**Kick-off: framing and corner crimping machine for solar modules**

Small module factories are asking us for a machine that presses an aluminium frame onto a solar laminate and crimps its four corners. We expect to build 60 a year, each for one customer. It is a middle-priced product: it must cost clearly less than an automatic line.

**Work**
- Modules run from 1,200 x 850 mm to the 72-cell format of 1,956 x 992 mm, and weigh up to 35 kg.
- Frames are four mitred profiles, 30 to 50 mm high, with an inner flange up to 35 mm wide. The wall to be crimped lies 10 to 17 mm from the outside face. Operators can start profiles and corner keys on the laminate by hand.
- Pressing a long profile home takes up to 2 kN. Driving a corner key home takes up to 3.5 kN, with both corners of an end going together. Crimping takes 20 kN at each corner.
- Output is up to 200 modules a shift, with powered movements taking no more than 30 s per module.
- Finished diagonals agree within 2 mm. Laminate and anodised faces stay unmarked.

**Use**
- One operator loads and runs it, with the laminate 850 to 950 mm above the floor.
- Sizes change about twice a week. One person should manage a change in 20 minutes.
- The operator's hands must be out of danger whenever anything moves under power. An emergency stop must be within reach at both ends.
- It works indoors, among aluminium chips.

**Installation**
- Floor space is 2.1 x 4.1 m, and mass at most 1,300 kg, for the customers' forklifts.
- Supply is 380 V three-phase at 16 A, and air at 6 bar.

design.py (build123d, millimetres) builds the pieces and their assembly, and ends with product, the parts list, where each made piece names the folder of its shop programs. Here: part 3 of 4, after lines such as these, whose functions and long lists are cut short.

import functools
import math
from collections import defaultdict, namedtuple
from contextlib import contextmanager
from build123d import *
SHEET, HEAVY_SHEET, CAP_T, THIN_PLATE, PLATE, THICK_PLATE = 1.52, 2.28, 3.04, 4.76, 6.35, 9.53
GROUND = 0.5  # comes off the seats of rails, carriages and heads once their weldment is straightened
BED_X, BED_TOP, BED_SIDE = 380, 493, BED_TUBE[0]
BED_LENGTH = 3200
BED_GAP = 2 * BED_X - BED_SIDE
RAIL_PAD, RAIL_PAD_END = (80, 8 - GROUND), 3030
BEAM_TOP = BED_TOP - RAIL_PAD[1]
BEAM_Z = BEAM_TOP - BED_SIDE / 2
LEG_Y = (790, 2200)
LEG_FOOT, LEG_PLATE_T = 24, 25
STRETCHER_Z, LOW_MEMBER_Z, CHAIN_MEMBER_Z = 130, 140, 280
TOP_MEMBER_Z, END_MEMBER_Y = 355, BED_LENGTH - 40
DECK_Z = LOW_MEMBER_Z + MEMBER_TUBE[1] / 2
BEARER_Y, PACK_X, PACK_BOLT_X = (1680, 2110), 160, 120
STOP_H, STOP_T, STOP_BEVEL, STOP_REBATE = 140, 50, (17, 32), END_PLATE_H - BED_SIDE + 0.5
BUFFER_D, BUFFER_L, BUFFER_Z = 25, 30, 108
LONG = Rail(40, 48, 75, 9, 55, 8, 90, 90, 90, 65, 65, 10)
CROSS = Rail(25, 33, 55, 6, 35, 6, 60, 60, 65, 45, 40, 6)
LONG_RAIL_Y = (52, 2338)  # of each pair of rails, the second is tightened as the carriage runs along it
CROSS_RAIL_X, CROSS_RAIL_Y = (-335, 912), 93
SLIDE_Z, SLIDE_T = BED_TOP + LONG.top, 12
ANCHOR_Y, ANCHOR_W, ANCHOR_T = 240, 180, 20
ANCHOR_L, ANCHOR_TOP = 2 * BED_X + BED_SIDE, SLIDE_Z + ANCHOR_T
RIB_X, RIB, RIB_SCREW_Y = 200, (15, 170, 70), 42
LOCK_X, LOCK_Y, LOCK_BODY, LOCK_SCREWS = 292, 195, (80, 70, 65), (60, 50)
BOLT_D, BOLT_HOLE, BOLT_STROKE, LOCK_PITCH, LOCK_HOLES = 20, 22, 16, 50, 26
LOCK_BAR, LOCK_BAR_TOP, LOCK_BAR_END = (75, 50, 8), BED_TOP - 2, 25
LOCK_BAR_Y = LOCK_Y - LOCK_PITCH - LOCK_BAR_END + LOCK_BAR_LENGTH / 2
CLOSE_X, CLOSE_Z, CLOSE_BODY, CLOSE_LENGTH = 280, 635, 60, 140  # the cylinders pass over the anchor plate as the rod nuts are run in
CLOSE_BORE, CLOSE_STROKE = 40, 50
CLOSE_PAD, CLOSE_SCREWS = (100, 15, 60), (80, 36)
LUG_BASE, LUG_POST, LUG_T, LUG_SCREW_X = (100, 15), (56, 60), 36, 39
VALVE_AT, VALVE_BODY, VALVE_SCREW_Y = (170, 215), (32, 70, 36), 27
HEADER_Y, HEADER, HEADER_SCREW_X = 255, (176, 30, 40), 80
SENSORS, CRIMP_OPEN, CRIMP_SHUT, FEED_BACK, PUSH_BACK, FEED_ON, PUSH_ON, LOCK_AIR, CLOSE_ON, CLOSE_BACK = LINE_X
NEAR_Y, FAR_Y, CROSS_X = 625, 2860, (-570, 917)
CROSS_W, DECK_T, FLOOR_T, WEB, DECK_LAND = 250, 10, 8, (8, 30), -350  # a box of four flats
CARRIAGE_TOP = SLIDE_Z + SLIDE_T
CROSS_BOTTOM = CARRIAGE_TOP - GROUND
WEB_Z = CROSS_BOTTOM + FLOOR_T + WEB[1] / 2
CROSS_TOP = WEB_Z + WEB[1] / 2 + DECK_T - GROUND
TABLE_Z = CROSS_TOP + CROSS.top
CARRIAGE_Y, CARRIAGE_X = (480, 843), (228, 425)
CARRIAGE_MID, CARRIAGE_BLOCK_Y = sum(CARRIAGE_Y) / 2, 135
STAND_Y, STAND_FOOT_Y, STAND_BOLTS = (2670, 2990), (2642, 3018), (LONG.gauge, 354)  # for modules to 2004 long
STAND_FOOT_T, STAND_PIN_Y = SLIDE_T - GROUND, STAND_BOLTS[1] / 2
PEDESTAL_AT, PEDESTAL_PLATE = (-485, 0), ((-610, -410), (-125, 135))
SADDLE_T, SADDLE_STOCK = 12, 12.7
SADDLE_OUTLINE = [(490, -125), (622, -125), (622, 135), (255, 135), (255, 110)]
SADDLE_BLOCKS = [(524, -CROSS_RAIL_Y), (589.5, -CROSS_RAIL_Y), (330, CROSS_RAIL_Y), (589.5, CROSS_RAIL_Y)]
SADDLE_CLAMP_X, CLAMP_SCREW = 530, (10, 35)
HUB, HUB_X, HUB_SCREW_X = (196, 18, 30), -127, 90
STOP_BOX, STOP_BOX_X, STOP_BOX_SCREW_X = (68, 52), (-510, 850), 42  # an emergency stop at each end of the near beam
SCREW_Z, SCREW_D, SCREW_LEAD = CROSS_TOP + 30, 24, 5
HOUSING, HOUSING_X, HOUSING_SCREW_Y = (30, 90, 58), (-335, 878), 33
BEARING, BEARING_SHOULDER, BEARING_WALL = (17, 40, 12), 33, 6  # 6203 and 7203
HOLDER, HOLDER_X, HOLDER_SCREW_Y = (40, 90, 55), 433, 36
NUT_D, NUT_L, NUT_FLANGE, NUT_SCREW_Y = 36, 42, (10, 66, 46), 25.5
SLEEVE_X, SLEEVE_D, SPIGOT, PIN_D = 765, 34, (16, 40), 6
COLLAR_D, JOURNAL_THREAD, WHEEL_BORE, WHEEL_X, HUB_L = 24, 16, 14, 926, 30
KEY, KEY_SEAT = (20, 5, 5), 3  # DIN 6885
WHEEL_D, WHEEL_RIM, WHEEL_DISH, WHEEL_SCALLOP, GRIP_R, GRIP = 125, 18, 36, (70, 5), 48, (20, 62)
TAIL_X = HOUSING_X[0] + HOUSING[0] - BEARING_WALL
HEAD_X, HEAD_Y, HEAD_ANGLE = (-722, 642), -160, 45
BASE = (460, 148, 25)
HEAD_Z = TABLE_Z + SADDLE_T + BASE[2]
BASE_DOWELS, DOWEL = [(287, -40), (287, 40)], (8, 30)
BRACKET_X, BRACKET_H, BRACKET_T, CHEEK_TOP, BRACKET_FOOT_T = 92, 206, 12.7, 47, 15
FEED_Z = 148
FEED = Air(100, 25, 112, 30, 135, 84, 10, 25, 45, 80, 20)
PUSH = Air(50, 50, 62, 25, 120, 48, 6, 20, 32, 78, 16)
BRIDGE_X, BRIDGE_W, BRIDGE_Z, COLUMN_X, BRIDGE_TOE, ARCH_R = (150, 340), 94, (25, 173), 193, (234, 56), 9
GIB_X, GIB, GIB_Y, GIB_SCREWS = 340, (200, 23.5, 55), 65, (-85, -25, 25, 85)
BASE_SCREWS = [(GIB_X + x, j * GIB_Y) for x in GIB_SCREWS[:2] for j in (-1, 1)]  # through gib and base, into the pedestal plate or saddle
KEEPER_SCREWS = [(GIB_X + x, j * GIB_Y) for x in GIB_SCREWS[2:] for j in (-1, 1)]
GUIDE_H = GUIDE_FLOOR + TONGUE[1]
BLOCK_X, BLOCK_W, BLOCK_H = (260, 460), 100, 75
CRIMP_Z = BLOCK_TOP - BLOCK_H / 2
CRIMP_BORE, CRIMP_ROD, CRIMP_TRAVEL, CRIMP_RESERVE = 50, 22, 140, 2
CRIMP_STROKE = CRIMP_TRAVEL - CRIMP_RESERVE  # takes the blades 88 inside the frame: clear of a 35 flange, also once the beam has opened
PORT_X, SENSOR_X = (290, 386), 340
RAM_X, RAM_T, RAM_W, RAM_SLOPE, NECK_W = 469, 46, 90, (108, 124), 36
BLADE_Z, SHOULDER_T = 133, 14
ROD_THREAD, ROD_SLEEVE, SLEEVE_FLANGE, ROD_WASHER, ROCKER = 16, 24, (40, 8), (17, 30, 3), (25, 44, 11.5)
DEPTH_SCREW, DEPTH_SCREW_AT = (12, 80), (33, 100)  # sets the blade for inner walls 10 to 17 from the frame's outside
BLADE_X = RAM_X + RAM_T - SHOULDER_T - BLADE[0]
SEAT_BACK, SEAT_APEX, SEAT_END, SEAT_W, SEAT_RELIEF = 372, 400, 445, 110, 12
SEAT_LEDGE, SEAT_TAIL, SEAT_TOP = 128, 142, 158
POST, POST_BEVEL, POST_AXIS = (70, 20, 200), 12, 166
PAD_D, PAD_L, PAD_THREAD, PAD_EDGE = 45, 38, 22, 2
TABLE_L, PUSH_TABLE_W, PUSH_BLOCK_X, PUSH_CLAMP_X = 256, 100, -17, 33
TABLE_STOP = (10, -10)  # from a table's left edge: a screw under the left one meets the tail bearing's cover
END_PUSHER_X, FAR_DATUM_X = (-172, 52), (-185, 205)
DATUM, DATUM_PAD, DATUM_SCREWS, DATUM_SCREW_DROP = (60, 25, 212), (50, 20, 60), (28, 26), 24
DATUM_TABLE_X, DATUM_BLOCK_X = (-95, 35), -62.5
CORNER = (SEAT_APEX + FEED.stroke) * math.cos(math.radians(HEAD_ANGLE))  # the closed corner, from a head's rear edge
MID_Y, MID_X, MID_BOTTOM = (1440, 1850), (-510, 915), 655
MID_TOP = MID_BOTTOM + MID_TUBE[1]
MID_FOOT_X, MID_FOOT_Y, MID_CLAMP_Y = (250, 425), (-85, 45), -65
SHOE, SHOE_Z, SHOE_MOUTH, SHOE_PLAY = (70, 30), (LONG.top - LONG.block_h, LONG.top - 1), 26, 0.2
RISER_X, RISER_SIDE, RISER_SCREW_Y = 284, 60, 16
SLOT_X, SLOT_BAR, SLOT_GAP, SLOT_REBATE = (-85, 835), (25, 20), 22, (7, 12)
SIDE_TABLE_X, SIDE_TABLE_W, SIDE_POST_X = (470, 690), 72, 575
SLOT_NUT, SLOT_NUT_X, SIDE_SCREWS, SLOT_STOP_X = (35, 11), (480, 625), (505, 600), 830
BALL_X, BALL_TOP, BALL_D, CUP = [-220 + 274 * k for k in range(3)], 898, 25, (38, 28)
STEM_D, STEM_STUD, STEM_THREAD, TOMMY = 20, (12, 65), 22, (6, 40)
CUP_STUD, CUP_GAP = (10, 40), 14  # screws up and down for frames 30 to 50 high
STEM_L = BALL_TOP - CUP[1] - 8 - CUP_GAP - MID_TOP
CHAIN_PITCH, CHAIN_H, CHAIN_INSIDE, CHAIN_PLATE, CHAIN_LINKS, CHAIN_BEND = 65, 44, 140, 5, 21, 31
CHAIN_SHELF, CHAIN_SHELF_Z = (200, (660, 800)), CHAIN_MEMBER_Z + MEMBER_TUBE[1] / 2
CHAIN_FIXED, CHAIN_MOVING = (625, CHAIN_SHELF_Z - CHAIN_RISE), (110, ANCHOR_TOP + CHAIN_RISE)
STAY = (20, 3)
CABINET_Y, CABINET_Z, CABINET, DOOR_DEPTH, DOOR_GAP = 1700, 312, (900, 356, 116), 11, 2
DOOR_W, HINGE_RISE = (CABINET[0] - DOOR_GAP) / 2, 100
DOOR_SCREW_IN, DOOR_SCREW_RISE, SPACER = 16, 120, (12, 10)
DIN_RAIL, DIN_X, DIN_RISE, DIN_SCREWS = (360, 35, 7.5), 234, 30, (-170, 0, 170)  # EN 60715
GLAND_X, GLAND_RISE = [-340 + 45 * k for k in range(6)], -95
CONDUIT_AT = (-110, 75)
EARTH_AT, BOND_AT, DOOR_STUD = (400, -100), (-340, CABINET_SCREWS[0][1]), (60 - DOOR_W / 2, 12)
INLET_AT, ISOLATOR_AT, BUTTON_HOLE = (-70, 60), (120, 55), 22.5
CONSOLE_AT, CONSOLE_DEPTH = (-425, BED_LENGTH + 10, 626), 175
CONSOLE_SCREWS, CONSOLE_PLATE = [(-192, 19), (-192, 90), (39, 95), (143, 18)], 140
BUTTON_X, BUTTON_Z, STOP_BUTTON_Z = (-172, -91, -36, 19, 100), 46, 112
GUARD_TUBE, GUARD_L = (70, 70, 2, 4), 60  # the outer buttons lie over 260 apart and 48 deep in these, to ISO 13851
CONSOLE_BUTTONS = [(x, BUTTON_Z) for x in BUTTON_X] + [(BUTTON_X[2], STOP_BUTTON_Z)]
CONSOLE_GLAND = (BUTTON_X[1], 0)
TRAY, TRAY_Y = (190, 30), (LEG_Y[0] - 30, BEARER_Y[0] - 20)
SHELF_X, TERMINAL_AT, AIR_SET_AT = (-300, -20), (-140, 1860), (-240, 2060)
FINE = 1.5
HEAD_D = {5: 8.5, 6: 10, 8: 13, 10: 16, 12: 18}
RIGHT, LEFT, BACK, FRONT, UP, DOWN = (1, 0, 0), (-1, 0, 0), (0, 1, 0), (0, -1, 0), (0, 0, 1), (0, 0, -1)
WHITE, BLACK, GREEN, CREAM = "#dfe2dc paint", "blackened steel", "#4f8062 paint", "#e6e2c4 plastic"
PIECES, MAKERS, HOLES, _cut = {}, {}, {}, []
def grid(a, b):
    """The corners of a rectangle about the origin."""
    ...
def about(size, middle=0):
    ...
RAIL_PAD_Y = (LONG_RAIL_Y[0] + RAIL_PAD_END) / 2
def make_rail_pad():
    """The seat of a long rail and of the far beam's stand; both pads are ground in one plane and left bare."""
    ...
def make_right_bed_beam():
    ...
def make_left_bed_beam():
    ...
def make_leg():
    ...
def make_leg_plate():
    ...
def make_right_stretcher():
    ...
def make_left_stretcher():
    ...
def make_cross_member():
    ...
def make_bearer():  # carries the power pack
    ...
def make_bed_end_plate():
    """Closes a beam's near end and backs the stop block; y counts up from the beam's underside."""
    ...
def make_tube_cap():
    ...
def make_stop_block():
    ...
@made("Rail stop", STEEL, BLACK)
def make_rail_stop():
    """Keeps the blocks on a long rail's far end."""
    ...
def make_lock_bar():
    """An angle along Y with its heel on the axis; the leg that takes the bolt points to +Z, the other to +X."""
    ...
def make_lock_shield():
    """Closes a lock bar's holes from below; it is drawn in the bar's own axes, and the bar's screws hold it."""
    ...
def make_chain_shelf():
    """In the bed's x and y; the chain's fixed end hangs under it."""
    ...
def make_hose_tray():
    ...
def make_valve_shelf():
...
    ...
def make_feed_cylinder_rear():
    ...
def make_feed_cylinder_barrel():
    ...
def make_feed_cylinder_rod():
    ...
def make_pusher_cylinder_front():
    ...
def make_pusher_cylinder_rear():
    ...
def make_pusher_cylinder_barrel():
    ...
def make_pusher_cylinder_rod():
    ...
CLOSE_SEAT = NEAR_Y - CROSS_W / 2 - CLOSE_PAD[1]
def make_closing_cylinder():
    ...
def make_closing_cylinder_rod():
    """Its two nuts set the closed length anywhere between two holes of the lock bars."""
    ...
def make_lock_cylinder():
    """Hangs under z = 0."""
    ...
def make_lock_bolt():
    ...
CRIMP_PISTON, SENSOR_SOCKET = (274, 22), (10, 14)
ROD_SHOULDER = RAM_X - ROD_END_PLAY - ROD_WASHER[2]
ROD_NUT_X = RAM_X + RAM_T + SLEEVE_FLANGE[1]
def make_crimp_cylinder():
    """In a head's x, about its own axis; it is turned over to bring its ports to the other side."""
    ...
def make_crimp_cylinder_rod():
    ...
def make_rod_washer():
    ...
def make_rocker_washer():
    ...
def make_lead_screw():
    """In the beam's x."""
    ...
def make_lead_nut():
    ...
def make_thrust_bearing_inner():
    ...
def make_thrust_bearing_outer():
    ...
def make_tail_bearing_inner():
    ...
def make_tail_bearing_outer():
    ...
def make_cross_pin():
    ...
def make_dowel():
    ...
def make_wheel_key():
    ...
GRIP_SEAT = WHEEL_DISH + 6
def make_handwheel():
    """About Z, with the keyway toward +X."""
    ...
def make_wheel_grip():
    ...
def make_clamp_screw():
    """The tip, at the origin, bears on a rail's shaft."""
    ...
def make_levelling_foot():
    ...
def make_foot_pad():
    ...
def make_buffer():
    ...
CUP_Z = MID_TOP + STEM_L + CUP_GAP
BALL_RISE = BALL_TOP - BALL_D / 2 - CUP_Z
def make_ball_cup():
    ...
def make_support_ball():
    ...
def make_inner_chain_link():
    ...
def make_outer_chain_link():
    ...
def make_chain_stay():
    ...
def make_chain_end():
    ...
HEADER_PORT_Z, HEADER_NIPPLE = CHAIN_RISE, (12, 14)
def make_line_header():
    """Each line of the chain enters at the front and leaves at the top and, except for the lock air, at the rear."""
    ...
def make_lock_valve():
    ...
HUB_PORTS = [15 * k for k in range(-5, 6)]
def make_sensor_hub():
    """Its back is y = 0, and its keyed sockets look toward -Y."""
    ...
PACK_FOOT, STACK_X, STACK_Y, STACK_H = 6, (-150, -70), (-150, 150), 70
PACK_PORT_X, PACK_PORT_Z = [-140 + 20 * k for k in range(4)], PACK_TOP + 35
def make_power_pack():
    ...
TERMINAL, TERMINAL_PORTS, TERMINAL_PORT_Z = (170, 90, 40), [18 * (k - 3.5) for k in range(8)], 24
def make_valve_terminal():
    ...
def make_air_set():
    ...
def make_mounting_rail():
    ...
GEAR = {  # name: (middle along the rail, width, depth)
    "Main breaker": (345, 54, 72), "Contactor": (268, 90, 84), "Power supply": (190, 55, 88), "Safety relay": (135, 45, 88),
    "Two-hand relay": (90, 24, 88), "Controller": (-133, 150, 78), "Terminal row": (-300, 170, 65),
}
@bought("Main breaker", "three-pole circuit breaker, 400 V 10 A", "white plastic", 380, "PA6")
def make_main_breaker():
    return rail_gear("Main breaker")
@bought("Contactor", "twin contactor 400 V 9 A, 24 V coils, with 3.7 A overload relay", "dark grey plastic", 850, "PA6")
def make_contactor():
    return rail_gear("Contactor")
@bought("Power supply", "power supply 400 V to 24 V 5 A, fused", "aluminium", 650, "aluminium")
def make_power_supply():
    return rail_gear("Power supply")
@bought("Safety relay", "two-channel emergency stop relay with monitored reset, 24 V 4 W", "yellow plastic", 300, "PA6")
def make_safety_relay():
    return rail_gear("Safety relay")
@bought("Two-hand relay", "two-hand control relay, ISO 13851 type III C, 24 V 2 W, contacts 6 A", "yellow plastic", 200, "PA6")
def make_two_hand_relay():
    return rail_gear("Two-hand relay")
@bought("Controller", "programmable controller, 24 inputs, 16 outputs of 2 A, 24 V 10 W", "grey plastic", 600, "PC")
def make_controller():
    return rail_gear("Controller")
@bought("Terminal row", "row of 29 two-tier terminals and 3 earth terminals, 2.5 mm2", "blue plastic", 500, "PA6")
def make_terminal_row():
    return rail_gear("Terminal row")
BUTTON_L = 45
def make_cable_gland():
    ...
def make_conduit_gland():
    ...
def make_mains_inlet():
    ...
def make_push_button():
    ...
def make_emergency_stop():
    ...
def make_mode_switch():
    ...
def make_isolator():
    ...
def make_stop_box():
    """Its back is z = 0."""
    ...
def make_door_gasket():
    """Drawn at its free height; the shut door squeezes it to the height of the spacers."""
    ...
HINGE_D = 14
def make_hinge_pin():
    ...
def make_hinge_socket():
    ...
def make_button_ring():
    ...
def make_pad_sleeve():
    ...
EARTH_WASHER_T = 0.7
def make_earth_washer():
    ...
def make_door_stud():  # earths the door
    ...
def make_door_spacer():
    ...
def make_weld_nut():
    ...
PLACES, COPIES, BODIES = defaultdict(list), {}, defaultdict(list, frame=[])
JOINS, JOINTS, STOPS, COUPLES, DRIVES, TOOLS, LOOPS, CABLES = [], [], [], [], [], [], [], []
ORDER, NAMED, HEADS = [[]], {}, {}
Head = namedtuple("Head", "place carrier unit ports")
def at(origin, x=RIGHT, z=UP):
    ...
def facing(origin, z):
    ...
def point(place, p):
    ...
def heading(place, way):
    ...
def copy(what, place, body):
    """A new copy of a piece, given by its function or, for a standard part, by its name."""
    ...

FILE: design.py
def step(labels, way, travel=60):
    ORDER[-1].append({"put": list(labels), **({"from": list(way), "travel": travel} if ORDER[-1] else {})})
    return labels


def put(what, place, body="frame", way=UP, travel=60, **joins):
    """Places a copy in a step of its own; weld=, press= and clamp= name the copies that it is joined to."""
    label = copy(what, place, body)
    step([label], way, travel)
    JOINS.extend([label, other, kind] for kind, others in joins.items() for other in others)
    return label


@contextmanager
def aside(name, way=UP, travel=120, **how):
    """What is put inside is built on the bench, and then goes in as one."""
    ORDER.append([])
    yield
    steps = ORDER.pop()
    ORDER[-1] += [{"group": name, "steps": steps}, {"put": ["@" + name], **({} if "path" in how else {"from": list(way), "travel": travel}), **how}]


def standard(name, sold_as, finish=BLACK):
    PIECES.setdefault(name, {"bought": sold_as, "finish": finish})
    return name


def screw(m, length):
    return standard(f"Screw M{m}x{length}", f"ISO4762 M{m}x{length}")


def blade_screw(m, length):
    """Its low button head passes under the laminate."""
    return standard(f"Screw M{m}x{length}, thread lock", f"ISO7380 M{m}x{length}")


def thin_nut(m, fine=True, locked=False):
    size = f"M{m}x{FINE}" if fine else f"M{m}"
    return standard(f"Thin nut {size}" + ", thread lock" * locked, f"ISO4035 {size}", "zinc steel")


def fasten(label, length, tag=None, headed=screw):
    """Puts a screw into each of a copy's clearance holes."""
    name, place, body = COPIES[label]
    MAKERS[name]()
    screws = []
    for hole in HOLES[name]:
        if hole["kind"] == "screw" and hole["tag"] == tag:
            m, way = hole["m"], Vector(hole["way"])
            kind = standard(f"Countersunk screw M{m}x{length}", f"ISO10642 M{m}x{length}") if hole["head"] == "sink" else headed(m, length)
            screws.append(copy(kind, place * facing(Vector(hole["at"]) + way * hole["sunk"], -way), body))
    return step(screws, heading(place, -way), length + 14)


def bolt_on(what, place, body, length, way=UP, travel=60):
    label = put(what, place, body, way, travel)
    fasten(label, length)
    return label


def slide(name, on, moves, where, axis, ends, **more):
    """ends: for both ends of the range, its value and the two copies that meet there."""
    JOINTS.append({"name": name, "type": "slide", "on": on, "moves": moves, "at": list(where), "axis": list(axis), "range": [end[0] for end in ends], **more})
    STOPS.extend({"joint": name, "at": value, "between": [a, b]} for value, a, b in ends)


def drive(joint, fixed, moving, area, bar, speed, spring=0):
    force = round(area * bar / 10 - spring)
    DRIVES.append({"joint": joint, "by": [fixed, moving], "rated": round(0.9 * force), "peak": force, "speed": speed})


def disc(d):
    return math.pi * d * d / 4


AIR_BAR, CLOSE_BAR, CRIMP_BAR, LOCK_SPRING = 6, 35, 160, 100
SIDES = (1, -1)

FOOT_SPAN = MID_FOOT_Y[1] - MID_FOOT_Y[0]

MID_END = [LONG_RAIL_Y[1] - MID_FOOT_Y[1] - FOOT_SPAN * (1 - k) - y for k, y in enumerate(MID_Y)]
LENGTH_RANGE = (STOP_T + BUFFER_L - ANCHOR_Y + ANCHOR_W / 2, LONG_RAIL_Y[1] - 2 * FOOT_SPAN - CARRIAGE_Y[1])
SADDLE_EDGE = min(x for x, y in SADDLE_OUTLINE)
WIDTH_RANGE = (END_PUSHER_X[1] + PUSH_TABLE_W / 2 - SADDLE_EDGE, SLEEVE_X - HOLDER_X - NUT_L)
DATUM_ASIDE = SADDLE_EDGE + WIDTH_RANGE[0] - FAR_DATUM_X[1] - DATUM_TABLE_X[1]
TURN = 360 / SCREW_LEAD  # degrees of the handwheel for 1 mm


def build_bed():
    """One weldment of tube, MIG welded and straightened; then its pads are ground and drilled, and it is painted."""
    between = sum(LEG_Y) / 2

    def bed_side(i, beam, tie):
        beam = put(beam, Pos(i * BED_X, 0, BEAM_Z))
        put(make_rail_pad, Pos(i * BED_X, RAIL_PAD_Y, BEAM_TOP), weld=[beam])
        first = put(make_leg, Pos(i * BED_X, LEG_Y[0], LEG_FOOT + LEG_PLATE_T), way=DOWN, weld=[beam])
        tie = put(tie, Pos(i * BED_X, between, STRETCHER_Z), way=BACK, weld=[first])
        second = put(make_leg, Pos(i * BED_X, LEG_Y[1], LEG_FOOT + LEG_PLATE_T), way=BACK, travel=150, weld=[beam, tie])
        for leg, y in zip((first, second), LEG_Y):
            put(make_leg_plate, Pos(i * BED_X, y, LEG_FOOT), way=DOWN, weld=[leg])
        put(make_bed_end_plate, at((i * BED_X, THICK_PLATE, BEAM_TOP - BED_SIDE), z=FRONT), way=FRONT, weld=[beam])
        put(make_tube_cap, at((i * BED_X, BED_LENGTH, BEAM_Z), z=BACK), way=BACK, weld=[beam])
        return {"beam": beam, "tie": tie, "near": first, "far": second}

    right = bed_side(1, make_right_bed_beam, make_right_stretcher)
    members = [("near", LEG_Y[0], LOW_MEMBER_Z), ("near", LEG_Y[0], CHAIN_MEMBER_Z), ("far", LEG_Y[1], LOW_MEMBER_Z), ("far", LEG_Y[1], TOP_MEMBER_Z), ("beam", END_MEMBER_Y, BEAM_Z)]
    across = [(put(make_cross_member, Pos(0, y, z), way=LEFT, weld=[right[to]]), to) for to, y, z in members]
    across += [(put(make_bearer, Pos(0, y, LOW_MEMBER_Z), way=LEFT, weld=[right["tie"]]), "tie") for y in BEARER_Y]
    with aside("left side", LEFT):
        left = bed_side(-1, make_left_bed_beam, make_left_stretcher)
    JOINS.extend([label, left[to], "weld"] for label, to in across)
    low, chain, _, _, _, *bearers = [label for label, _ in across]
    put(make_chain_shelf, Pos(0, 0, CHAIN_SHELF_Z), weld=[chain])
    put(make_hose_tray, Pos(0, sum(TRAY_Y) / 2, DECK_Z), way=BACK, travel=300, weld=[low, bearers[0]])
    put(make_valve_shelf, Pos(0, 0, DECK_Z), travel=450, weld=bearers)
    post = put(make_console_post, Pos(-BED_X, END_MEMBER_Y, BEAM_TOP), weld=[left["beam"]])
    plate = put(make_console_plate, Pos(-BED_X, CONSOLE_AT[1] - 10, CONSOLE_AT[2] - THIN_PLATE), weld=[post])
    base = put(make_console_base, Pos(*CONSOLE_AT), weld=[plate])
    for x, z in CONSOLE_SCREWS:
        put(make_weld_nut, Pos(*CONSOLE_AT) * facing((x, HEAVY_SHEET - CONSOLE_DEPTH / 2, z), BACK), way=BACK, travel=20, weld=[base])
    put(make_console_hood, Pos(*CONSOLE_AT), travel=170, weld=[base])
    for x in (BUTTON_X[0], BUTTON_X[-1]):
        put(make_button_guard, Pos(*CONSOLE_AT) * at((x, CONSOLE_DEPTH / 2, BUTTON_Z), z=BACK), way=BACK, weld=[base])
    for i in SIDES:
        for y in LEG_Y:
            with aside(f"foot {len(PLACES['Foot pad']) + 1}", DOWN, 90):
                step([copy(make, Pos(i * BED_X, y, 0), "frame") for make in (make_levelling_foot, make_foot_pad)], UP)
                put(thin_nut(20, False), Pos(i * BED_X, y, LEG_FOOT - 10), travel=90)
    bolt_on(make_power_pack, Pos(PACK_X, sum(BEARER_Y) / 2, DECK_Z), "frame", 16, travel=450)
    bolt_on(make_valve_terminal, Pos(*TERMINAL_AT, DECK_Z + PLATE), "frame", 16, travel=450)
    bolt_on(make_air_set, Pos(*AIR_SET_AT, DECK_Z + PLATE), "frame", 16, travel=450)
    NAMED["lock bars"] = [put(make_lock_bar, at((i * BED_GAP / 2, LOCK_BAR_Y, LOCK_BAR_TOP), x=DOWN, z=(-i, 0, 0))) for i in SIDES]
    for i, bar in zip(SIDES, NAMED["lock bars"]):
        bolt_on(make_lock_shield, COPIES[bar][1], "frame", 20, (-i, 0, 0))
    NAMED["rails"] = [bolt_on(make_long_rail, Pos(i * BED_X, 0, BED_TOP), "frame", 25) for i in SIDES]
    for i in SIDES:
        with aside(f"stop {len(PLACES['Stop block']) + 1}"):
            put(make_stop_block, Pos(i * BED_X, 0, BEAM_TOP))
            NAMED["near buffer"] = put(make_buffer, facing((i * BED_X, STOP_T, BEAM_TOP + BUFFER_Z), BACK), way=BACK)
        fasten(f"Bed end plate-{len(PLACES['Stop block'])}", 25)


def long_block(makers, i, y, body, way=DOWN, travel=40):
    pair = step([copy(make, Pos(i * BED_X, y, BED_TOP), body) for make in makers], way, travel)
    JOINS.append([*pair, "press"])
    return pair[0]


def onto_rails(y):
    """The way of a carriage whose nearest block stands at y: it slides on from the rails' far end."""
    return [[0, LONG_RAIL_Y[1] + LONG.block_l / 2 + 5 - y, 0], [0, 0, 500]]


def build_anchor():
    """The carriage that sets the module's length; its two bolts take the closing force into the bed."""
    body = "anchor"
    for x, y in grid(2 * BED_X, LONG.block_l):
        long_block((make_long_block, make_long_bushing), x / BED_X, ANCHOR_Y + y, body, BACK, LONG_RAIL_Y[1] + LONG.block_l - ANCHOR_Y + 5)
    with aside("anchor plate"):
        plate = NAMED["anchor plate"] = put(make_anchor_plate, Pos(0, ANCHOR_Y, SLIDE_Z), body)
        for i in SIDES:
            put(make_anchor_rib, Pos(i * RIB_X, ANCHOR_Y, SLIDE_Z), body, DOWN)
        fasten(plate, 35, "ribs")
        for i, name in zip(SIDES, ("right lock", "left lock")):
            place = Pos(i * LOCK_X, LOCK_Y, SLIDE_Z)
            case, bolt = step([copy(make_lock_cylinder, place, body), copy(make_lock_bolt, place, name)], DOWN)
            bolt_on(make_bolt_guard, place * Pos(0, 0, -LOCK_BODY[2]), body, 90, DOWN)
            NAMED[name] = bolt
            slide(name, body, name, point(place, (0, 0, -40)), UP, [(0, bolt, case), (BOLT_STROKE, bolt, case)])
            drive(name, case, bolt, disc(50) - disc(BOLT_D), AIR_BAR, 100, LOCK_SPRING)
    fasten(plate, 35)
    bolt_on(make_lock_valve, Pos(*VALVE_AT, ANCHOR_TOP), body, 45)
    bolt_on(make_line_header, Pos(0, HEADER_Y, ANCHOR_TOP), body, 50)


def weld_cross_beam(side, y, body):
    """A box of deck, floor and two webs, with the pedestal of the left head; side is 1 on the near beam."""
    floor = put(make_near_floor if side > 0 else make_far_floor, Pos(0, y, CROSS_BOTTOM), body)
    makers = (make_near_outer_web, make_near_inner_web) if side > 0 else (make_far_outer_web, make_far_inner_web)
    webs = [put(make, Pos(0, y - j * side * (CROSS_W - WEB[0]) / 2, WEB_Z), body, weld=[floor]) for j, make in zip(SIDES, makers)]
    deck = put(make_cross_deck, Pos(0, y, CROSS_TOP), body, weld=webs)
    for x, way in zip(CROSS_X, (LEFT, RIGHT)):
        put(make_cross_cap, at((x, y, WEB_Z), x=BACK, z=way), body, way, weld=[floor, deck])
    pedestal = put(make_pedestal_tube, Pos(PEDESTAL_AT[0], y + side * PEDESTAL_AT[1], CROSS_TOP + GROUND), body, weld=[deck])
    put(make_pedestal_plate, at((0, y, TABLE_Z + SADDLE_T / 2), z=(0, 0, side)), body, weld=[pedestal])
    return floor, webs[0], deck


def build_width_drive(name, y, body, saddle_body, folded):
    """Lead screw, nut, thrust bearings and handwheel."""
    shaft, axis = f"{name} screw", Pos(0, y, SCREW_Z)
    along = lambda x: axis * at((x, 0, 0), x=UP, z=RIGHT)
    ring = lambda x, inner, outer, way: step([copy(inner, along(x), shaft), copy(outer, along(x), body)], way, 90)
    seat = HOUSING_X[1] + BEARING_WALL
    with aside(shaft):
        lead, nut = step([copy(make_lead_screw, axis, shaft), copy(make_lead_nut, axis * Pos(HOLDER_X, 0, 0), saddle_body)], UP)
        put(make_nut_holder, axis * Pos(HOLDER_X, 0, 0), saddle_body, RIGHT, 360)
        fasten(nut, 20)
        journal = put(make_screw_journal, along(SLEEVE_X), shaft, RIGHT)
        put(make_cross_pin, axis * Pos(SLEEVE_X + SPIGOT[1] / 2, 0, -15), shaft, press=[journal])
        thrust = put(make_bearing_housing, axis * Pos(HOUSING_X[1], 0, 0), body, RIGHT, 100)
        for k in range(2):
            ring(seat + k * BEARING[2], make_thrust_bearing_inner, make_thrust_bearing_outer, RIGHT)
        put(thin_nut(JOURNAL_THREAD, locked=True), along(seat + 2 * BEARING[2]), shaft, RIGHT)
        bolt_on(make_bearing_cover, along(HOUSING_X[1] + HOUSING[0]), body, 16, RIGHT)
        cover = put(make_bearing_cover, along(HOUSING_X[0] + HOUSING[0]), body, LEFT)
        inner, _ = ring(TAIL_X - BEARING[2], make_tail_bearing_inner, make_tail_bearing_outer, LEFT)  # its outer ring floats
        tail = put(make_bearing_housing, axis * Pos(HOUSING_X[0], 0, 0), body, LEFT)
        fasten(cover, 16)
        JOINS.append([inner, lead, "press"])
    for housing in (thrust, tail):
        fasten(housing, 60)
    hub = along(WHEEL_X)
    put(make_wheel_key, hub * Pos(WHEEL_BORE / 2 - KEY_SEAT, 0, HUB_L / 2), shaft)
    grip = at((0, GRIP_R + 6, GRIP_SEAT + 10), z=FRONT) if folded else Pos(0, GRIP_R, GRIP_SEAT + 3)
    step([copy(make_handwheel, hub, shaft), copy(make_wheel_grip, hub * grip, shaft)], RIGHT)
    put(standard("Set screw M6x8, thread lock", "ISO4026 M6x8"), hub * facing((WHEEL_BORE / 2 - KEY_SEAT + KEY[2] + 8, 0, 11), RIGHT), shaft, travel=15)
    JOINTS.append({"name": f"{name} handwheel", "type": "hinge", "on": body, "moves": shaft, "at": [seat, y, SCREW_Z], "axis": RIGHT, "holds_by": [lead, nut]})
    COUPLES.append({"follows": f"{name} width", "drive": f"{name} handwheel", "ratio": 1 / TURN, "between": [nut, lead], "unit": True})
    return nut, journal, cover


def air_cylinder(makers, place, body, name, air, way):
    """Puts the parts of a tie-rod cylinder in one step, and lists its axis."""
    front, rear, barrel = [copy(make, place, body) for make in makers[:3]]
    rod = copy(makers[3], place, name)
    step([front, rear, barrel, rod], way, air.reach + 20)
    drive(name, barrel, rod, disc(air.bore), AIR_BAR, 50)
    slide(name, body, name, point(place, (0, 0, 0)), heading(place, RIGHT), [(0, rod, rear), (air.stroke, rod, front)])
    NAMED[name] = (place, body)


def fit_pusher(name, post):
    """Cylinder and pad on a post."""
    _, place, body = COPIES[post]
    axis, way = place * at((0, 0, POST_AXIS), x=BACK), heading(place, BACK)
    air_cylinder((make_pusher_cylinder_front, make_pusher_cylinder_rear, make_pusher_cylinder_barrel, make_pusher_cylinder_rod), axis, body, name, PUSH, heading(place, FRONT))
    fasten(post, 35)
    put(thin_nut(PUSH.thread), axis * facing((PUSH.reach - PAD_THREAD, 0, 0), LEFT), name, way)
    put(make_pusher_pad, axis * facing((PUSH.reach - PAD_THREAD, 0, 0), RIGHT), name, way)


def fit_datum(post):
    _, place, body = COPIES[post]
    top, way = place * Pos(0, 0, DATUM[2]), heading(place, FRONT)
    with aside(f"{post} pad", way):
        pad = put(make_datum_pad, top, body)
        sleeves = step([copy(make_pad_sleeve, top * facing((x, 0, z - DATUM_SCREW_DROP), FRONT), body) for x, z in grid(*DATUM_SCREWS)], way, 30)
        JOINS.extend([sleeve, pad, "press"] for sleeve in sleeves)
    fasten(pad, 25)


def clamp_on(x, y, shaft_top, body):
    return put(make_clamp_screw, Pos(x, y, shaft_top), body, travel=40)


def equip_cross_beam(name, side, y, body):
    """Rails, width drive, saddle and the two post slides."""
    near, saddle_body, shaft_top = side > 0, f"{name} saddle", CROSS_TOP + CROSS.centre + CROSS.d / 2
    slides = [f"{name} slide {k + 1}" for k in range(2)]
    posts, block_x, table_x = (END_PUSHER_X, PUSH_BLOCK_X, about(PUSH_TABLE_W)) if near else (FAR_DATUM_X, DATUM_BLOCK_X, DATUM_TABLE_X)
    rails = {j: bolt_on(make_cross_rail, Pos(0, y + j * CROSS_RAIL_Y, CROSS_TOP), body, 16) for j in SIDES}
    blocks = [(x + block_x, j * CROSS_RAIL_Y, on) for x, on in zip(posts, slides) for j in SIDES] + [(x, side * v, saddle_body) for x, v in SADDLE_BLOCKS]
    for x, v, on in blocks:
        put(make_cross_block, Pos(x, y + v, CROSS_TOP), on, RIGHT, CROSS_RAIL_X[1] + 50 - x)
    nut, journal, cover = build_width_drive(name, y, body, saddle_body, folded=near)
    plate = bolt_on(make_near_saddle if near else make_far_saddle, Pos(0, y, TABLE_Z), saddle_body, 16)
    fasten(plate, 25, "nut")
    clamp_on(SADDLE_CLAMP_X, y + side * CROSS_RAIL_Y, shaft_top, saddle_body)
    tables, clamps, stop_x = [], [], posts[0] + table_x[0] + TABLE_STOP[0]
    for k, (x, on) in enumerate(zip(posts, slides)):
        with aside(on):
            tables.append(put(make_pusher_table if near else make_datum_table, Pos(x, y, TABLE_Z), on))
            post = put(make_pusher_post if near else make_datum_post, Pos(x, y if near else y - HEAD_Y - CORNER + DATUM_PAD[1], TABLE_Z + SLIDE_T), on, weld=[tables[k]])
            if k == 0:
                stop = put(screw(8, 12), facing((stop_x, y + TABLE_STOP[1], TABLE_Z), DOWN), on, DOWN)
        fasten(tables[k], 20)
        clamps.append(clamp_on(x + PUSH_CLAMP_X * near, y + CROSS_RAIL_Y, shaft_top, on))
        fit_pusher(f"end pusher {k + 1}", post) if near else fit_datum(post)
    gap = posts[1] - posts[0] - table_x[1] + table_x[0]
    ends = [[(HOUSING_X[0] + HOUSING[0] + PLATE + HEAD_D[8] / 2 - stop_x, stop, cover), (gap, *tables)], [(-gap, *tables), (SADDLE_EDGE - posts[1] - table_x[1], tables[1], plate)]]
    for x, on, end, clamp in zip(posts, slides, ends, clamps):
        slide(on, body, on, (x, y, shaft_top), RIGHT, end, holds_by=[clamp, rails[1]])
    first = {} if near else {"after": {slides[1]: DATUM_ASIDE}}
    slide(f"{name} width", body, saddle_body, (HOLDER_X, y, SCREW_Z), RIGHT, [(WIDTH_RANGE[0], plate, tables[1]), (WIDTH_RANGE[1], nut, journal)], **first)
    next(j for j in JOINTS if j["name"] == f"{name} handwheel").update(range=[end * TURN for end in WIDTH_RANGE], **first)
    bolt_on(make_sensor_hub, at((side * HUB_X, y - side * CROSS_W / 2, WEB_Z), x=(side, 0, 0)), body, 25, (0, -side, 0))


def build_near_beam():
    body = "near beam"
    cylinders = []
    with aside(body, path=onto_rails(CARRIAGE_MID - CARRIAGE_BLOCK_Y)):
        _, web, deck = weld_cross_beam(1, NEAR_Y, body)
        for i in SIDES:
            put(make_cylinder_pad, at((i * CLOSE_X, CLOSE_SEAT + CLOSE_PAD[1], CLOSE_Z), z=FRONT), body, FRONT, weld=[web, deck])
        for i in SIDES:
            with aside(f"carriage {len(cylinders) + 1}", DOWN):
                plate = NAMED["carriage plate"] = put(make_carriage_plate, at((0, CARRIAGE_MID, SLIDE_Z), x=(i, 0, 0)), body)
                for j in SIDES:
                    long_block((make_beam_block, make_beam_ball_bushing), i, CARRIAGE_MID + j * CARRIAGE_BLOCK_Y, body)
                fasten(plate, 25)
            fasten(plate, 20, "tube")
            axis = at((i * CLOSE_X, CLOSE_SEAT, CLOSE_Z), x=FRONT, z=(0, 0, -i))
            cylinders.append(step([copy(make_closing_cylinder, axis, body), copy(make_closing_cylinder_rod, axis, "anchor")], FRONT))
            fasten(cylinders[-1][0], 25)
            put(thin_nut(16), facing((i * CLOSE_X, ANCHOR_Y + LUG_T / 2, CLOSE_Z), BACK), "anchor", FRONT, 70)
    for i in SIDES:
        bolt_on(make_closing_lug, Pos(i * CLOSE_X, ANCHOR_Y, ANCHOR_TOP), "anchor", 30, FRONT)
        put(thin_nut(16), facing((i * CLOSE_X, ANCHOR_Y - LUG_T / 2, CLOSE_Z), FRONT), "anchor", FRONT)
    case, rod = cylinders[0]
    slide("close", "anchor", body, (0, CLOSE_SEAT, CLOSE_Z), BACK, [(0, rod, case), (CLOSE_STROKE, rod, case)])
    drive("close", case, rod, 2 * disc(CLOSE_BORE), CLOSE_BAR, 30)
    equip_cross_beam("near", 1, NEAR_Y, body)
    for x in STOP_BOX_X:
        bolt_on(make_stop_box, at((x, NEAR_Y + CROSS_W / 2, WEB_Z), z=BACK), body, 12, BACK, 20)


def build_far_beam():
    feet, middle, z = [], sum(STAND_Y) / 2, CROSS_BOTTOM - BED_SIDE / 2
    with aside("far beam", path=[[0, 30, 0], [0, 0, 150]]):
        floor, *_ = weld_cross_beam(-1, FAR_Y, "frame")
        for i in SIDES:
            stand = put(make_stand_tube, Pos(i * BED_X, middle, z), way=DOWN, weld=[floor])
            for y, way in ((STAND_Y[0] + CAP_T, FRONT), (STAND_Y[1] - CAP_T, BACK)):
                put(make_tube_cap, at((i * BED_X, y, z), z=way), way=way, weld=[stand])
            feet.append(put(make_stand_foot, Pos(i * BED_X, sum(STAND_FOOT_Y) / 2, BED_TOP), way=DOWN, weld=[stand]))
    for foot in feet:
        fasten(foot, 25)
        put(make_dowel, COPIES[foot][1] * Pos(0, STAND_PIN_Y, -RAIL_PAD[1]), travel=35, press=[foot])
    equip_cross_beam("far", -1, FAR_Y, "frame")


def screws_down(place, points, z, length, body):
    return step([copy(screw(10, length), place * Pos(x, y, z), body) for x, y in points], UP, length + 14)


def build_crimp_unit(name, h, ports):
    """Guide, cylinder, seat, ram and bridge: the crimp force closes inside this unit."""
    unit, ram, ahead, face = f"{name} feed", f"{name} crimp", heading(h, RIGHT), RAM_X + RAM_T
    on_axis = lambda x, y=0, z=CRIMP_Z: h * at((x, y, z), x=BACK, z=RIGHT)
    put(make_ram_guide, h, unit)
    put(make_guide_liner, h * Pos(0, 0, GUIDE_H), unit)
    axis = h * at((0, 0, CRIMP_Z), z=(0, 0, ports))
    case, rod = step([copy(make_crimp_cylinder, axis, unit), copy(make_crimp_cylinder_rod, axis, ram)], UP)
    seat = bolt_on(make_corner_seat, h, unit, 130)
    bolt_on(make_bridge, h, unit, 140)
    put(make_rod_washer, on_axis(ROD_SHOULDER), ram, ahead, 90)
    with aside(f"{name} ram", ahead, 220):
        put(make_ram, h, ram)
        fasten(put(make_crimp_blade, h * Pos(BLADE_X, 0, BLADE_Z), ram), 20, headed=blade_screw)
        for j in SIDES:
            stop = put(standard("Depth screw", "ISO4026 M{}x{}".format(*DEPTH_SCREW)), on_axis(BLOCK_X[1] + DEPTH_SCREW[1], j * DEPTH_SCREW_AT[0], DEPTH_SCREW_AT[1]), ram, ahead)
            put(standard("Nut M12", "ISO4032 M12"), on_axis(face, j * DEPTH_SCREW_AT[0], DEPTH_SCREW_AT[1]), ram, ahead)
    put(make_rocker_washer, on_axis(face - ROCKER[2]), ram, ahead)
    put(make_rod_sleeve, on_axis(face), ram, ahead, 90)
    put(standard("Nut M16x1.5, thread lock", "ISO4032 M16x1.5", "zinc steel"), on_axis(ROD_NUT_X), ram, ahead)
    slide(ram, unit, ram, point(h, (BLOCK_X[1], 0, CRIMP_Z)), ahead, [(0, stop, case), (CRIMP_STROKE, rod, case)])
    drive(ram, case, rod, disc(CRIMP_BORE) - disc(CRIMP_ROD), CRIMP_BAR, 10)  # under load; it travels at 30 on the pump's first stage
    TOOLS.append({"on": seat, "at": point(h, (SEAT_APEX + 20, 0, SEAT_LEDGE)), "payload_kg": MODULE_KG / 4})


def build_head(name, side, i, carrier):
    """side is 1 on the near beam, i is 1 on the left. A head is built on the bench, set on two pins, and held by four screws."""
    beam_y = NEAR_Y if side > 0 else FAR_Y
    h = at((HEAD_X[i < 0], beam_y + side * HEAD_Y, HEAD_Z), x=(i * math.cos(math.radians(HEAD_ANGLE)), side * math.sin(math.radians(HEAD_ANGLE)), 0))
    unit, ports, ahead = f"{name} feed", -side * i, heading(h, RIGHT)
    HEADS[name] = Head(h, carrier, unit, ports)
    under = f"Pedestal plate-{1 + (side < 0)}" if i > 0 else f"{'Near' if side > 0 else 'Far'} saddle-1"
    for x, y in BASE_DOWELS:
        put(make_dowel, h * Pos(x, y, 1 - BASE[2] - SADDLE_T), carrier, press=[under])
    with aside(f"{name} head"):
        put(make_head_base, h, carrier)
        with aside(f"{name} bracket"):
            foot = put(make_bracket_foot, h, carrier)
            plate = put(make_bracket_plate, h * at((BRACKET_X, 0, 0), x=BACK, z=RIGHT), carrier, ahead, weld=[foot])
            for y, way in ((BASE[1] / 2, BACK), (THICK_PLATE - BASE[1] / 2, FRONT)):
                put(make_bracket_cheek, h * at((0, y, 0), z=FRONT), carrier, heading(h, way), weld=[foot, plate])
        fasten(foot, 30)
        air_cylinder((make_feed_cylinder_front, make_feed_cylinder_rear, make_feed_cylinder_barrel, make_feed_cylinder_rod), h * Pos(BRACKET_X, 0, FEED_Z), carrier, unit, FEED, heading(h, LEFT))
        fasten(plate, 25)
        put(thin_nut(FEED.thread), h * at((BRIDGE_X[0] - 10, 0, FEED_Z), x=BACK, z=RIGHT), unit, ahead)
        with aside(f"{name} crimp unit", ahead, 140):
            build_crimp_unit(name, h, ports)
        for j in SIDES:
            put(make_side_gib, h * at((GIB_X, 0, 0), x=(j, 0, 0)), carrier, heading(h, (0, j, 0)), 50)
        screws_down(h, KEEPER_SCREWS, GIB[2], 70, carrier)
    screws_down(h, BASE_SCREWS, GIB[2], 90, carrier)


MODULE_KG = 35


def build_middle_beam(k):
    """Three ball supports for the laminate, a datum post on the left and a pusher on the right; the right stem comes out for modules under 810 wide."""
    body, pusher, y = f"middle beam {k + 1}", f"side slide {k + 1}", MID_Y[k]
    z, feet = (MID_BOTTOM + MID_TOP) / 2, []
    for i in SIDES:
        put(make_clamp_shoe, Pos(i * BED_X, y + MID_CLAMP_Y, BED_TOP), body, BACK, LONG_RAIL_Y[1] + SHOE[1] - y - MID_CLAMP_Y)
    with aside(body, path=onto_rails(y)):
        tube = put(make_middle_tube, Pos(0, y, z), body)
        for x, way in zip(MID_X, (LEFT, RIGHT)):
            put(make_middle_cap, at((x, y, z), x=BACK, z=way), body, way, weld=[tube])
        for i in SIDES:
            put(make_middle_riser, Pos(i * RISER_X, y, CARRIAGE_TOP), body, DOWN, weld=[tube])
        for x in BALL_X:
            stem = put(make_ball_stem, Pos(x, y, MID_TOP), body, travel=80)
            put(standard("Nut M12", "ISO4032 M12"), facing((x, y, MID_BOTTOM), DOWN), body, DOWN)
        for i in SIDES:
            with aside(f"{body} foot {len(feet) + 1}", DOWN):
                feet.append(put(make_middle_foot, at((0, y, SLIDE_Z + SLIDE_T / 2), x=(i, 0, 0), z=(0, 0, i)), body))
                block = long_block((make_middle_block, make_middle_ball_bushing), i, y, body)
                step([copy(screw(LONG.bolt, 25), Pos(i * BED_X + u, y + v, CARRIAGE_TOP), body) for u, v in grid(LONG.pattern, LONG.pattern)], UP, 40)
            step([copy(screw(10, 25), facing((i * RISER_X, y + j * RISER_SCREW_Y, SLIDE_Z), DOWN), body) for j in SIDES], DOWN, 40)
    clamps = [clamp_on(i * BED_X, y + MID_CLAMP_Y, BED_TOP + LONG.centre + LONG.d / 2, body) for i in SIDES]
    with aside(f"datum post {k + 1}"):
        foot = put(make_datum_foot, Pos(0, y, MID_TOP), body)
        post = put(make_datum_post, at((HEAD_X[0] + CORNER - DATUM_PAD[1], y, MID_TOP + SLIDE_T), x=BACK), body, weld=[foot])
    fasten(foot, 20)
    fit_datum(post)
    nut = put(make_slot_nut, Pos(0, y, MID_TOP + SLOT_REBATE[1]), pusher)
    bars = [bolt_on(make_slot_bar, at((sum(SLOT_X) / 2, y, MID_TOP), x=(j, 0, 0)), body, 20) for j in SIDES]
    end = put(screw(6, 12), Pos(SLOT_STOP_X, y, MID_TOP), body)
    top = MID_TOP + SLOT_BAR[1]
    with aside(pusher):
        table = put(make_side_table, Pos(0, y, top), pusher)
        post = put(make_pusher_post, at((SIDE_POST_X, y, top + SLIDE_T), x=BACK), pusher, weld=[table])
    fasten(table, 30)
    fit_pusher(f"side pusher {k + 1}", post)
    for x in BALL_X:
        with aside(f"ball {len(PLACES['Ball cup']) + 1}"):
            step([copy(make_ball_cup, Pos(x, y, CUP_Z), body), copy(make_support_ball, Pos(x, y, CUP_Z + BALL_RISE), body)], UP)
            put(thin_nut(CUP_STUD[0], False), Pos(x, y, MID_TOP + STEM_L), body, DOWN)
    ends = [(BALL_X[2] + STEM_D / 2 - SIDE_TABLE_X[0], table, stem), (SLOT_STOP_X - HEAD_D[6] / 2 - SLOT_NUT_X[1], nut, end)]
    slide(pusher, body, pusher, (SIDE_POST_X, y, top), RIGHT, ends, holds_by=[nut, bars[0]])
    NAMED[body] = (feet[1], clamps[0], block)

def list_long_axes():
    """The carriages on the long rails stop against each other, the buffers and the rail stops."""
    (first, first_clamp, _), (second, second_clamp, block) = NAMED["middle beam 1"], NAMED["middle beam 2"]
    carriage, rail, z = NAMED["carriage plate"], NAMED["rails"][0], BED_TOP + LONG.centre
    slide("middle beam 2", "frame", "middle beam 2", (0, MID_Y[1], z), BACK, [(MID_Y[0] + FOOT_SPAN - MID_Y[1], second, first), (MID_END[1], block, NAMED["rail stops"][1])], holds_by=[second_clamp, rail])
    slide("middle beam 1", "frame", "middle beam 1", (0, MID_Y[0], z), BACK, [(CARRIAGE_Y[1] - MID_FOOT_Y[0] - MID_Y[0], first, carriage), (MID_END[0], first, second)], holds_by=[first_clamp, rail], after={"middle beam 2": MID_END[1]})
    first_moves = {"right lock": BOLT_STROKE, "left lock": BOLT_STROKE, "middle beam 2": MID_END[1], "middle beam 1": MID_END[0]}
    slide("length", "frame", "anchor", (0, ANCHOR_Y, z), BACK, [(LENGTH_RANGE[0], NAMED["anchor plate"], NAMED["near buffer"]), (LENGTH_RANGE[1], carriage, first)], after=first_moves, holds_by=[NAMED["right lock"], NAMED["lock bars"][0]])


def chain_headings(travel):
    """The direction of each link, in degrees from +Y, with the carriage at the given travel: a straight lower run, the bend, and an upper run that eases out."""

    def laid(start, slope):
        turned_to = [slope - CHAIN_BEND * max(0, k - start) for k in range(CHAIN_LINKS)]
        return [a if a > 50 else 50 * math.exp((a - 50) / 50) - 3 * (1 - math.exp((a - 50) / 50)) for a in turned_to]

    def miss(start, slope):
        y, z = chain_pins(laid(start, slope))[-1]
        return complex(CHAIN_MOVING[0] + travel - y, CHAIN_MOVING[1] - z)

    start, slope = 10.5 - travel / (2 * CHAIN_PITCH), 175
    for _ in range(20):
        error = miss(start, slope)
        a, b = (miss(start + 0.01, slope) - error) / 0.01, (miss(start, slope + 0.01) - error) / 0.01
        across = (a.conjugate() * b).imag
        start, slope = start + (b.conjugate() * error).imag / across, slope - (a.conjugate() * error).imag / across
    return laid(start, slope)


def chain_pins(headings):
    pins = [CHAIN_FIXED]
    for a in map(math.radians, headings):
        pins.append((pins[-1][0] + CHAIN_PITCH * math.cos(a), pins[-1][1] + CHAIN_PITCH * math.sin(a)))
    return pins


def chain_bends(travel):
    headings = chain_headings(travel)
    return [b - a for a, b in zip([180, *headings], headings)]


def chain_move(travel):
    """The length axis with the chain rolling along; the links at its two ends find their own angle."""
    angles = [now - drawn for now, drawn in zip(chain_bends(travel), chain_bends(0))]
    return {"length": travel, **{f"chain {k + 1}": round(angles[k], 2) for k in range(1, CHAIN_LINKS - 2)}}


def build_chain():
    headings = chain_headings(0)
    ends = [copy(make_chain_end, at((0, *CHAIN_FIXED), x=LEFT, z=DOWN), "frame"), copy(make_chain_end, Pos(0, *CHAIN_MOVING), "anchor")]
    links, before = [], "frame"
    for k, (pin, angle, bend) in enumerate(zip(chain_pins(headings), headings, chain_bends(0))):
        body, place = f"chain {k + 1}", Pos(0, *pin) * Rot(angle, 0, 0)
        links.append(copy(make_inner_chain_link if k % 2 else make_outer_chain_link, place, body))
        links += [copy(make_chain_stay, place * Pos(0, CHAIN_PITCH / 2, j * (CHAIN_H - STAY[1]) / 2), body) for j in SIDES if k % 2 == 0]
        JOINTS.append({"name": body, "type": "hinge", "on": before, "moves": body, "at": [0, *pin], "axis": RIGHT, "range": [-CHAIN_BEND - 2 - bend, 8 - bend], "limp": True})
        NAMED[body], before = place, body
    LOOPS.append({"between": [before, "anchor"], "at": [0, *CHAIN_MOVING], "axis": RIGHT})
    ORDER[-1].append({"put": ends + links, "in_place": "threaded"})  # the links are clicked together round the lines
    fasten(ends[0], 12)
    fasten(ends[1], 16)


def through_panel(make, place, nut, t):
    """A gland or button from the front of a panel, and its nut from behind."""
    put(make, place, way=heading(place, UP), travel=BUTTON_L + GUARD_L)
    put(nut, place * at((0, 0, -t), z=DOWN), way=heading(place, DOWN), travel=BUTTON_L if callable(nut) else 18)


def earth_nut(place):
    put(make_earth_washer, place, way=heading(place, UP), travel=25)
    put(standard("Earth nut", "ISO4032 M6", "zinc steel"), place * Pos(0, 0, EARTH_WASHER_T), way=heading(place, UP), travel=25)


CABINET_AT = at((BED_X + BED_SIDE / 2, CABINET_Y, CABINET_Z), x=BACK, z=RIGHT)


def build_controls():
    c, (wide, _, deep) = CABINET_AT, CABINET
    door_x = BED_X + BED_SIDE / 2 + deep + SPACER[1] + SHEET
    hinges = lambda j: [Pos(door_x + 2, CABINET_Y + j * (wide + HINGE_D) / 2, CABINET_Z + k * HINGE_RISE) for k in SIDES]
    with aside("cabinet", RIGHT):
        cabinet = put(make_cabinet, c)
        ends = {j: put(make, c * at((j * (wide - SHEET) / 2 - SHEET / 2, 0, 0), x=BACK, z=RIGHT), way=(0, j, 0), weld=[cabinet]) for j, make in ((-1, make_near_cabinet_end), (1, make_far_cabinet_end))}
        frame = put(make_cabinet_frame, c * Pos(0, 0, CABINET_WALL), way=RIGHT, weld=[cabinet, *ends.values()])
        for x, y in DOOR_SCREWS:
            put(make_door_spacer, c * Pos(x, y, deep), way=RIGHT, weld=[frame])
        for j in SIDES:
            for place in hinges(j):
                put(make_hinge_pin, place, way=(0, j, 0), weld=[ends[j], frame])
        for x in GLAND_X:
            through_panel(make_cable_gland, c * at((x, GLAND_RISE, 0), z=DOWN), thin_nut(16), SHEET)
        through_panel(make_conduit_gland, c * facing((-wide / 2, *CONDUIT_AT), LEFT), thin_nut(20), SHEET)
        through_panel(make_mains_inlet, c * facing((wide / 2, *INLET_AT), RIGHT), thin_nut(20), SHEET)
        through_panel(make_isolator, c * at((wide / 2, *ISOLATOR_AT), x=FRONT, z=RIGHT), make_button_ring, SHEET)
        fasten(cabinet, 20, "earth")
        earth_nut(c * Pos(*EARTH_AT, SHEET))
        rails = {i: put(make_mounting_rail, c * Pos(i * DIN_X, DIN_RISE, SHEET), way=RIGHT, travel=deep + 10) for i in SIDES}
        for rail in rails.values():
            fasten(rail, 12)
        step([copy(standard("Nut M5", "ISO4032 M5", "zinc steel"), c * at((x, DIN_RISE, 0), z=DOWN), "frame") for x in DIN_HOLES], LEFT, 20)
        for name, (x, _, _) in GEAR.items():
            put(MAKERS[name], c * Pos(x, DIN_RISE, SHEET), way=RIGHT, travel=deep + 10, snap=[rails[1 if x > 0 else -1]])
    fasten(cabinet, 12)
    put(make_earth_washer, c * Pos(*BOND_AT, SHEET), way=RIGHT)
    put(screw(6, 12), c * Pos(*BOND_AT, SHEET + EARTH_WASHER_T), way=RIGHT)  # earths the bed
    for j, name in ((-1, "near door"), (1, "far door")):
        place = at((door_x, CABINET_Y + j * (DOOR_W + DOOR_GAP) / 2, CABINET_Z), x=(0, -j, 0), z=LEFT)
        with aside(name, travel=25, turn={"at": list(hinges(j)[0].position), "axis": UP, "angle": 60 * j}):
            leaf = put(make_cabinet_door, place)
            for hinge in hinges(j):
                put(make_hinge_socket, hinge, way=(0, j, 0), weld=[leaf])
            put(make_door_stud, place * Pos(DOOR_STUD[0], 0, SHEET), way=LEFT, travel=25, weld=[leaf])
            earth_nut(place * Pos(DOOR_STUD[0], 0, SHEET + 1))
            put(make_door_gasket, place * Pos(0, 0, SHEET), way=LEFT, travel=25, glue=[leaf])
        fasten(leaf, 20)
    console = Pos(*CONSOLE_AT)
    through_panel(make_cable_gland, console * at((*CONSOLE_GLAND, 0), z=DOWN), thin_nut(16), HEAVY_SHEET)
    # The two-hand buttons lie outermost; between them are pump start, reset and the mode switch, and above these the emergency stop.
    for make, (x, z) in zip((*[make_push_button] * 3, make_mode_switch, make_push_button, make_emergency_stop), CONSOLE_BUTTONS):
        through_panel(make, console * facing((x, CONSOLE_DEPTH / 2, z), BACK), make_button_ring, HEAVY_SHEET)
    bolt_on(make_console_cover, console * at((0, -CONSOLE_DEPTH / 2, 0), z=FRONT), "frame", 10, FRONT, 20)


# ======================================================================== Hoses and cables

RED, BLUE, OIL, LOCK_TUBE = (8, "#d9472f plastic"), (8, "#3049a8 plastic"), (12, "black rubber"), (6, "#8a2f22 plastic")
LEAD, WIRE, EARTH, POWER = (3.5, "black rubber"), (4, "grey plastic"), (3, "#9cb82c plastic"), (8, "black rubber")
TRUNK, CONDUIT = (7, "#77713f plastic"), (20, "#4a4f4e plastic")
TRAY_Z = DECK_Z + 10


def port(body, place, p, way):
    """Where a line ends, and the way in which it leaves."""
    return body, point(place, p), heading(place, way)


def via(body, *points, shift=(0, 0, 0), way=None):
    return [(body, list(Vector(p) + Vector(shift)), way) for p in points]


def lay(kind, start, *runs):
    """A line from one port through runs of points to another port; it passes each point smoothly."""
    *runs, (body, end, way) = runs
    stations = [start, *[s for run in runs for s in run], (body, end, -Vector(way))]
    spots = [Vector(p) for _, p, _ in stations]
    ways = [Vector(way) if way else (spots[k + 1] - spots[k]).normalized() + (spots[k] - spots[k - 1]).normalized() for k, (_, _, way) in enumerate(stations)]
    CABLES.append({"d": kind[0], "finish": kind[1], "through": [[on, [round(v, 2) for v in p], [round(v, 4) for v in way.normalized()]] for (on, p, _), way in zip(stations, ways)]})


def on(label, p, way):
    _, place, body = COPIES[label]
    return port(body, place, p, way)


def air_ports(name, air):
    """The rear port, the front port and the reed switch of a cylinder."""
    place, body = NAMED[name]
    low = -air.side / 2 - AIR_NIPPLE[1]
    spots = (air.cap / 2 - air.length, 0, low), (-air.cap / 2, 0, low), (air.cap - air.length + 24, 0, -air.bore / 2 - 10)
    return [port(body, place, p, DOWN) for p in spots]


def crimp_ports(name):
    """The port that opens, the port that crimps, and the end switch."""
    head = HEADS[name]
    spots = [(x, BLOCK_W / 2 + OIL_NIPPLE[1], CRIMP_Z) for x in PORT_X] + [(SENSOR_X, BLOCK_W / 2 + SENSOR_SOCKET[1], CRIMP_Z)]
    return [port(head.unit, head.place, (x, head.ports * y, z), (0, head.ports, 0)) for x, y, z in spots]


def feed_runs(name):
    """How the three lines of a feed cylinder leave the rear of its bracket."""
    head = HEADS[name]
    runs = [], [(-29, 10 * head.ports, 22), (51, 4 * head.ports, 35)], [(-38, 0, 30), (-4, 0, 52)]
    return [[*via(head.carrier, *[point(head.place, p) for p in run])] for run in runs]


def header(x, way):
    reach = HEADER[1] / 2 + HEADER_NIPPLE[1]
    return on("Line header-1", (x, 0, HEADER[2] + HEADER_NIPPLE[1]) if way == UP else (x, way[1] * reach, HEADER_PORT_Z), way)


def hub(k, socket):
    return on(f"Sensor hub-{k}", (HUB_PORTS[socket], -HUB[1] - 10, 0), FRONT)


def pack(k, way):
    return on("Power pack-1", (PACK_PORT_X[k], way[1] * (STACK_Y[1] + OIL_NIPPLE[1]), PACK_PORT_Z), way)


def air_valve(k, way):
    return on("Valve terminal-1", (TERMINAL_PORTS[k], way[1] * (TERMINAL[1] / 2 + AIR_NIPPLE[1]), TERMINAL_PORT_Z), way)


def terminal(name, k, j):
    """The k-th screw terminal of a unit on the rail, in its upper (j = 1) or lower row."""
    _, wide, deep = GEAR[name]
    return on(f"{name}-1", ((k - (wide // 12 - 1) / 2) * 12, 34 * j, deep - 18), UP)


def in_cabinet(*points, way=None):
    return via("frame", *[point(CABINET_AT, p) for p in points], way=way and heading(CABINET_AT, way))


def out_of_cabinet(k):
    """From the terminal row through the k-th gland."""
    x, start = GLAND_X[k], terminal("Terminal row", 2 * k + 2, -1)
    middle = (x + GEAR["Terminal row"][0] + 24 * k - 54) / 2
    return start, in_cabinet((middle, GLAND_RISE / 2, 86)), in_cabinet((x, GLAND_RISE, 16), (x, GLAND_RISE, -26), way=DOWN)


def through_chain(x):
    """Along the tray, up into the chain's fixed end, and from link to link."""
    links = [(body, point(NAMED[body], (x, CHAIN_PITCH / 2, 0)), heading(NAMED[body], BACK)) for body in (f"chain {k + 1}" for k in range(CHAIN_LINKS))]
    return via("frame", (x, 1200, TRAY_Z), (x, 880, TRAY_Z), way=FRONT) + via("frame", (x, 750, 218), (x, 660, 268)) + links


def lay_trunks():
    for k, x in enumerate((CRIMP_OPEN, CRIMP_SHUT, CLOSE_ON, CLOSE_BACK)):
        lay(OIL, pack(k, FRONT), via("frame", ((x + PACK_X + PACK_PORT_X[k]) / 2, 1540, 320), (x, 1380, 210)), through_chain(x), header(x, FRONT))
    for k, (x, kind) in enumerate(((FEED_BACK, BLUE), (PUSH_BACK, BLUE), (FEED_ON, RED), (PUSH_ON, RED), (LOCK_AIR, RED))):
        lay(kind, air_valve(k + 3, FRONT), via("frame", (x - 100, 1690, 214), (x - 25, 1560, 208)), via("frame", (x, 1400, TRAY_Z), way=FRONT), through_chain(x), header(x, FRONT))
    over = via("anchor", (SENSORS, 150, 628), (SENSORS - 3, 255, 660), (-85, 350, 620)) + via("near beam", (-97, 410, 590))
    lay(TRUNK, *out_of_cabinet(0), via("frame", (200, 1400, 240), (-30, 1370, 250), (SENSORS - 8, 1290, 205)), through_chain(SENSORS), over, hub(1, 7))
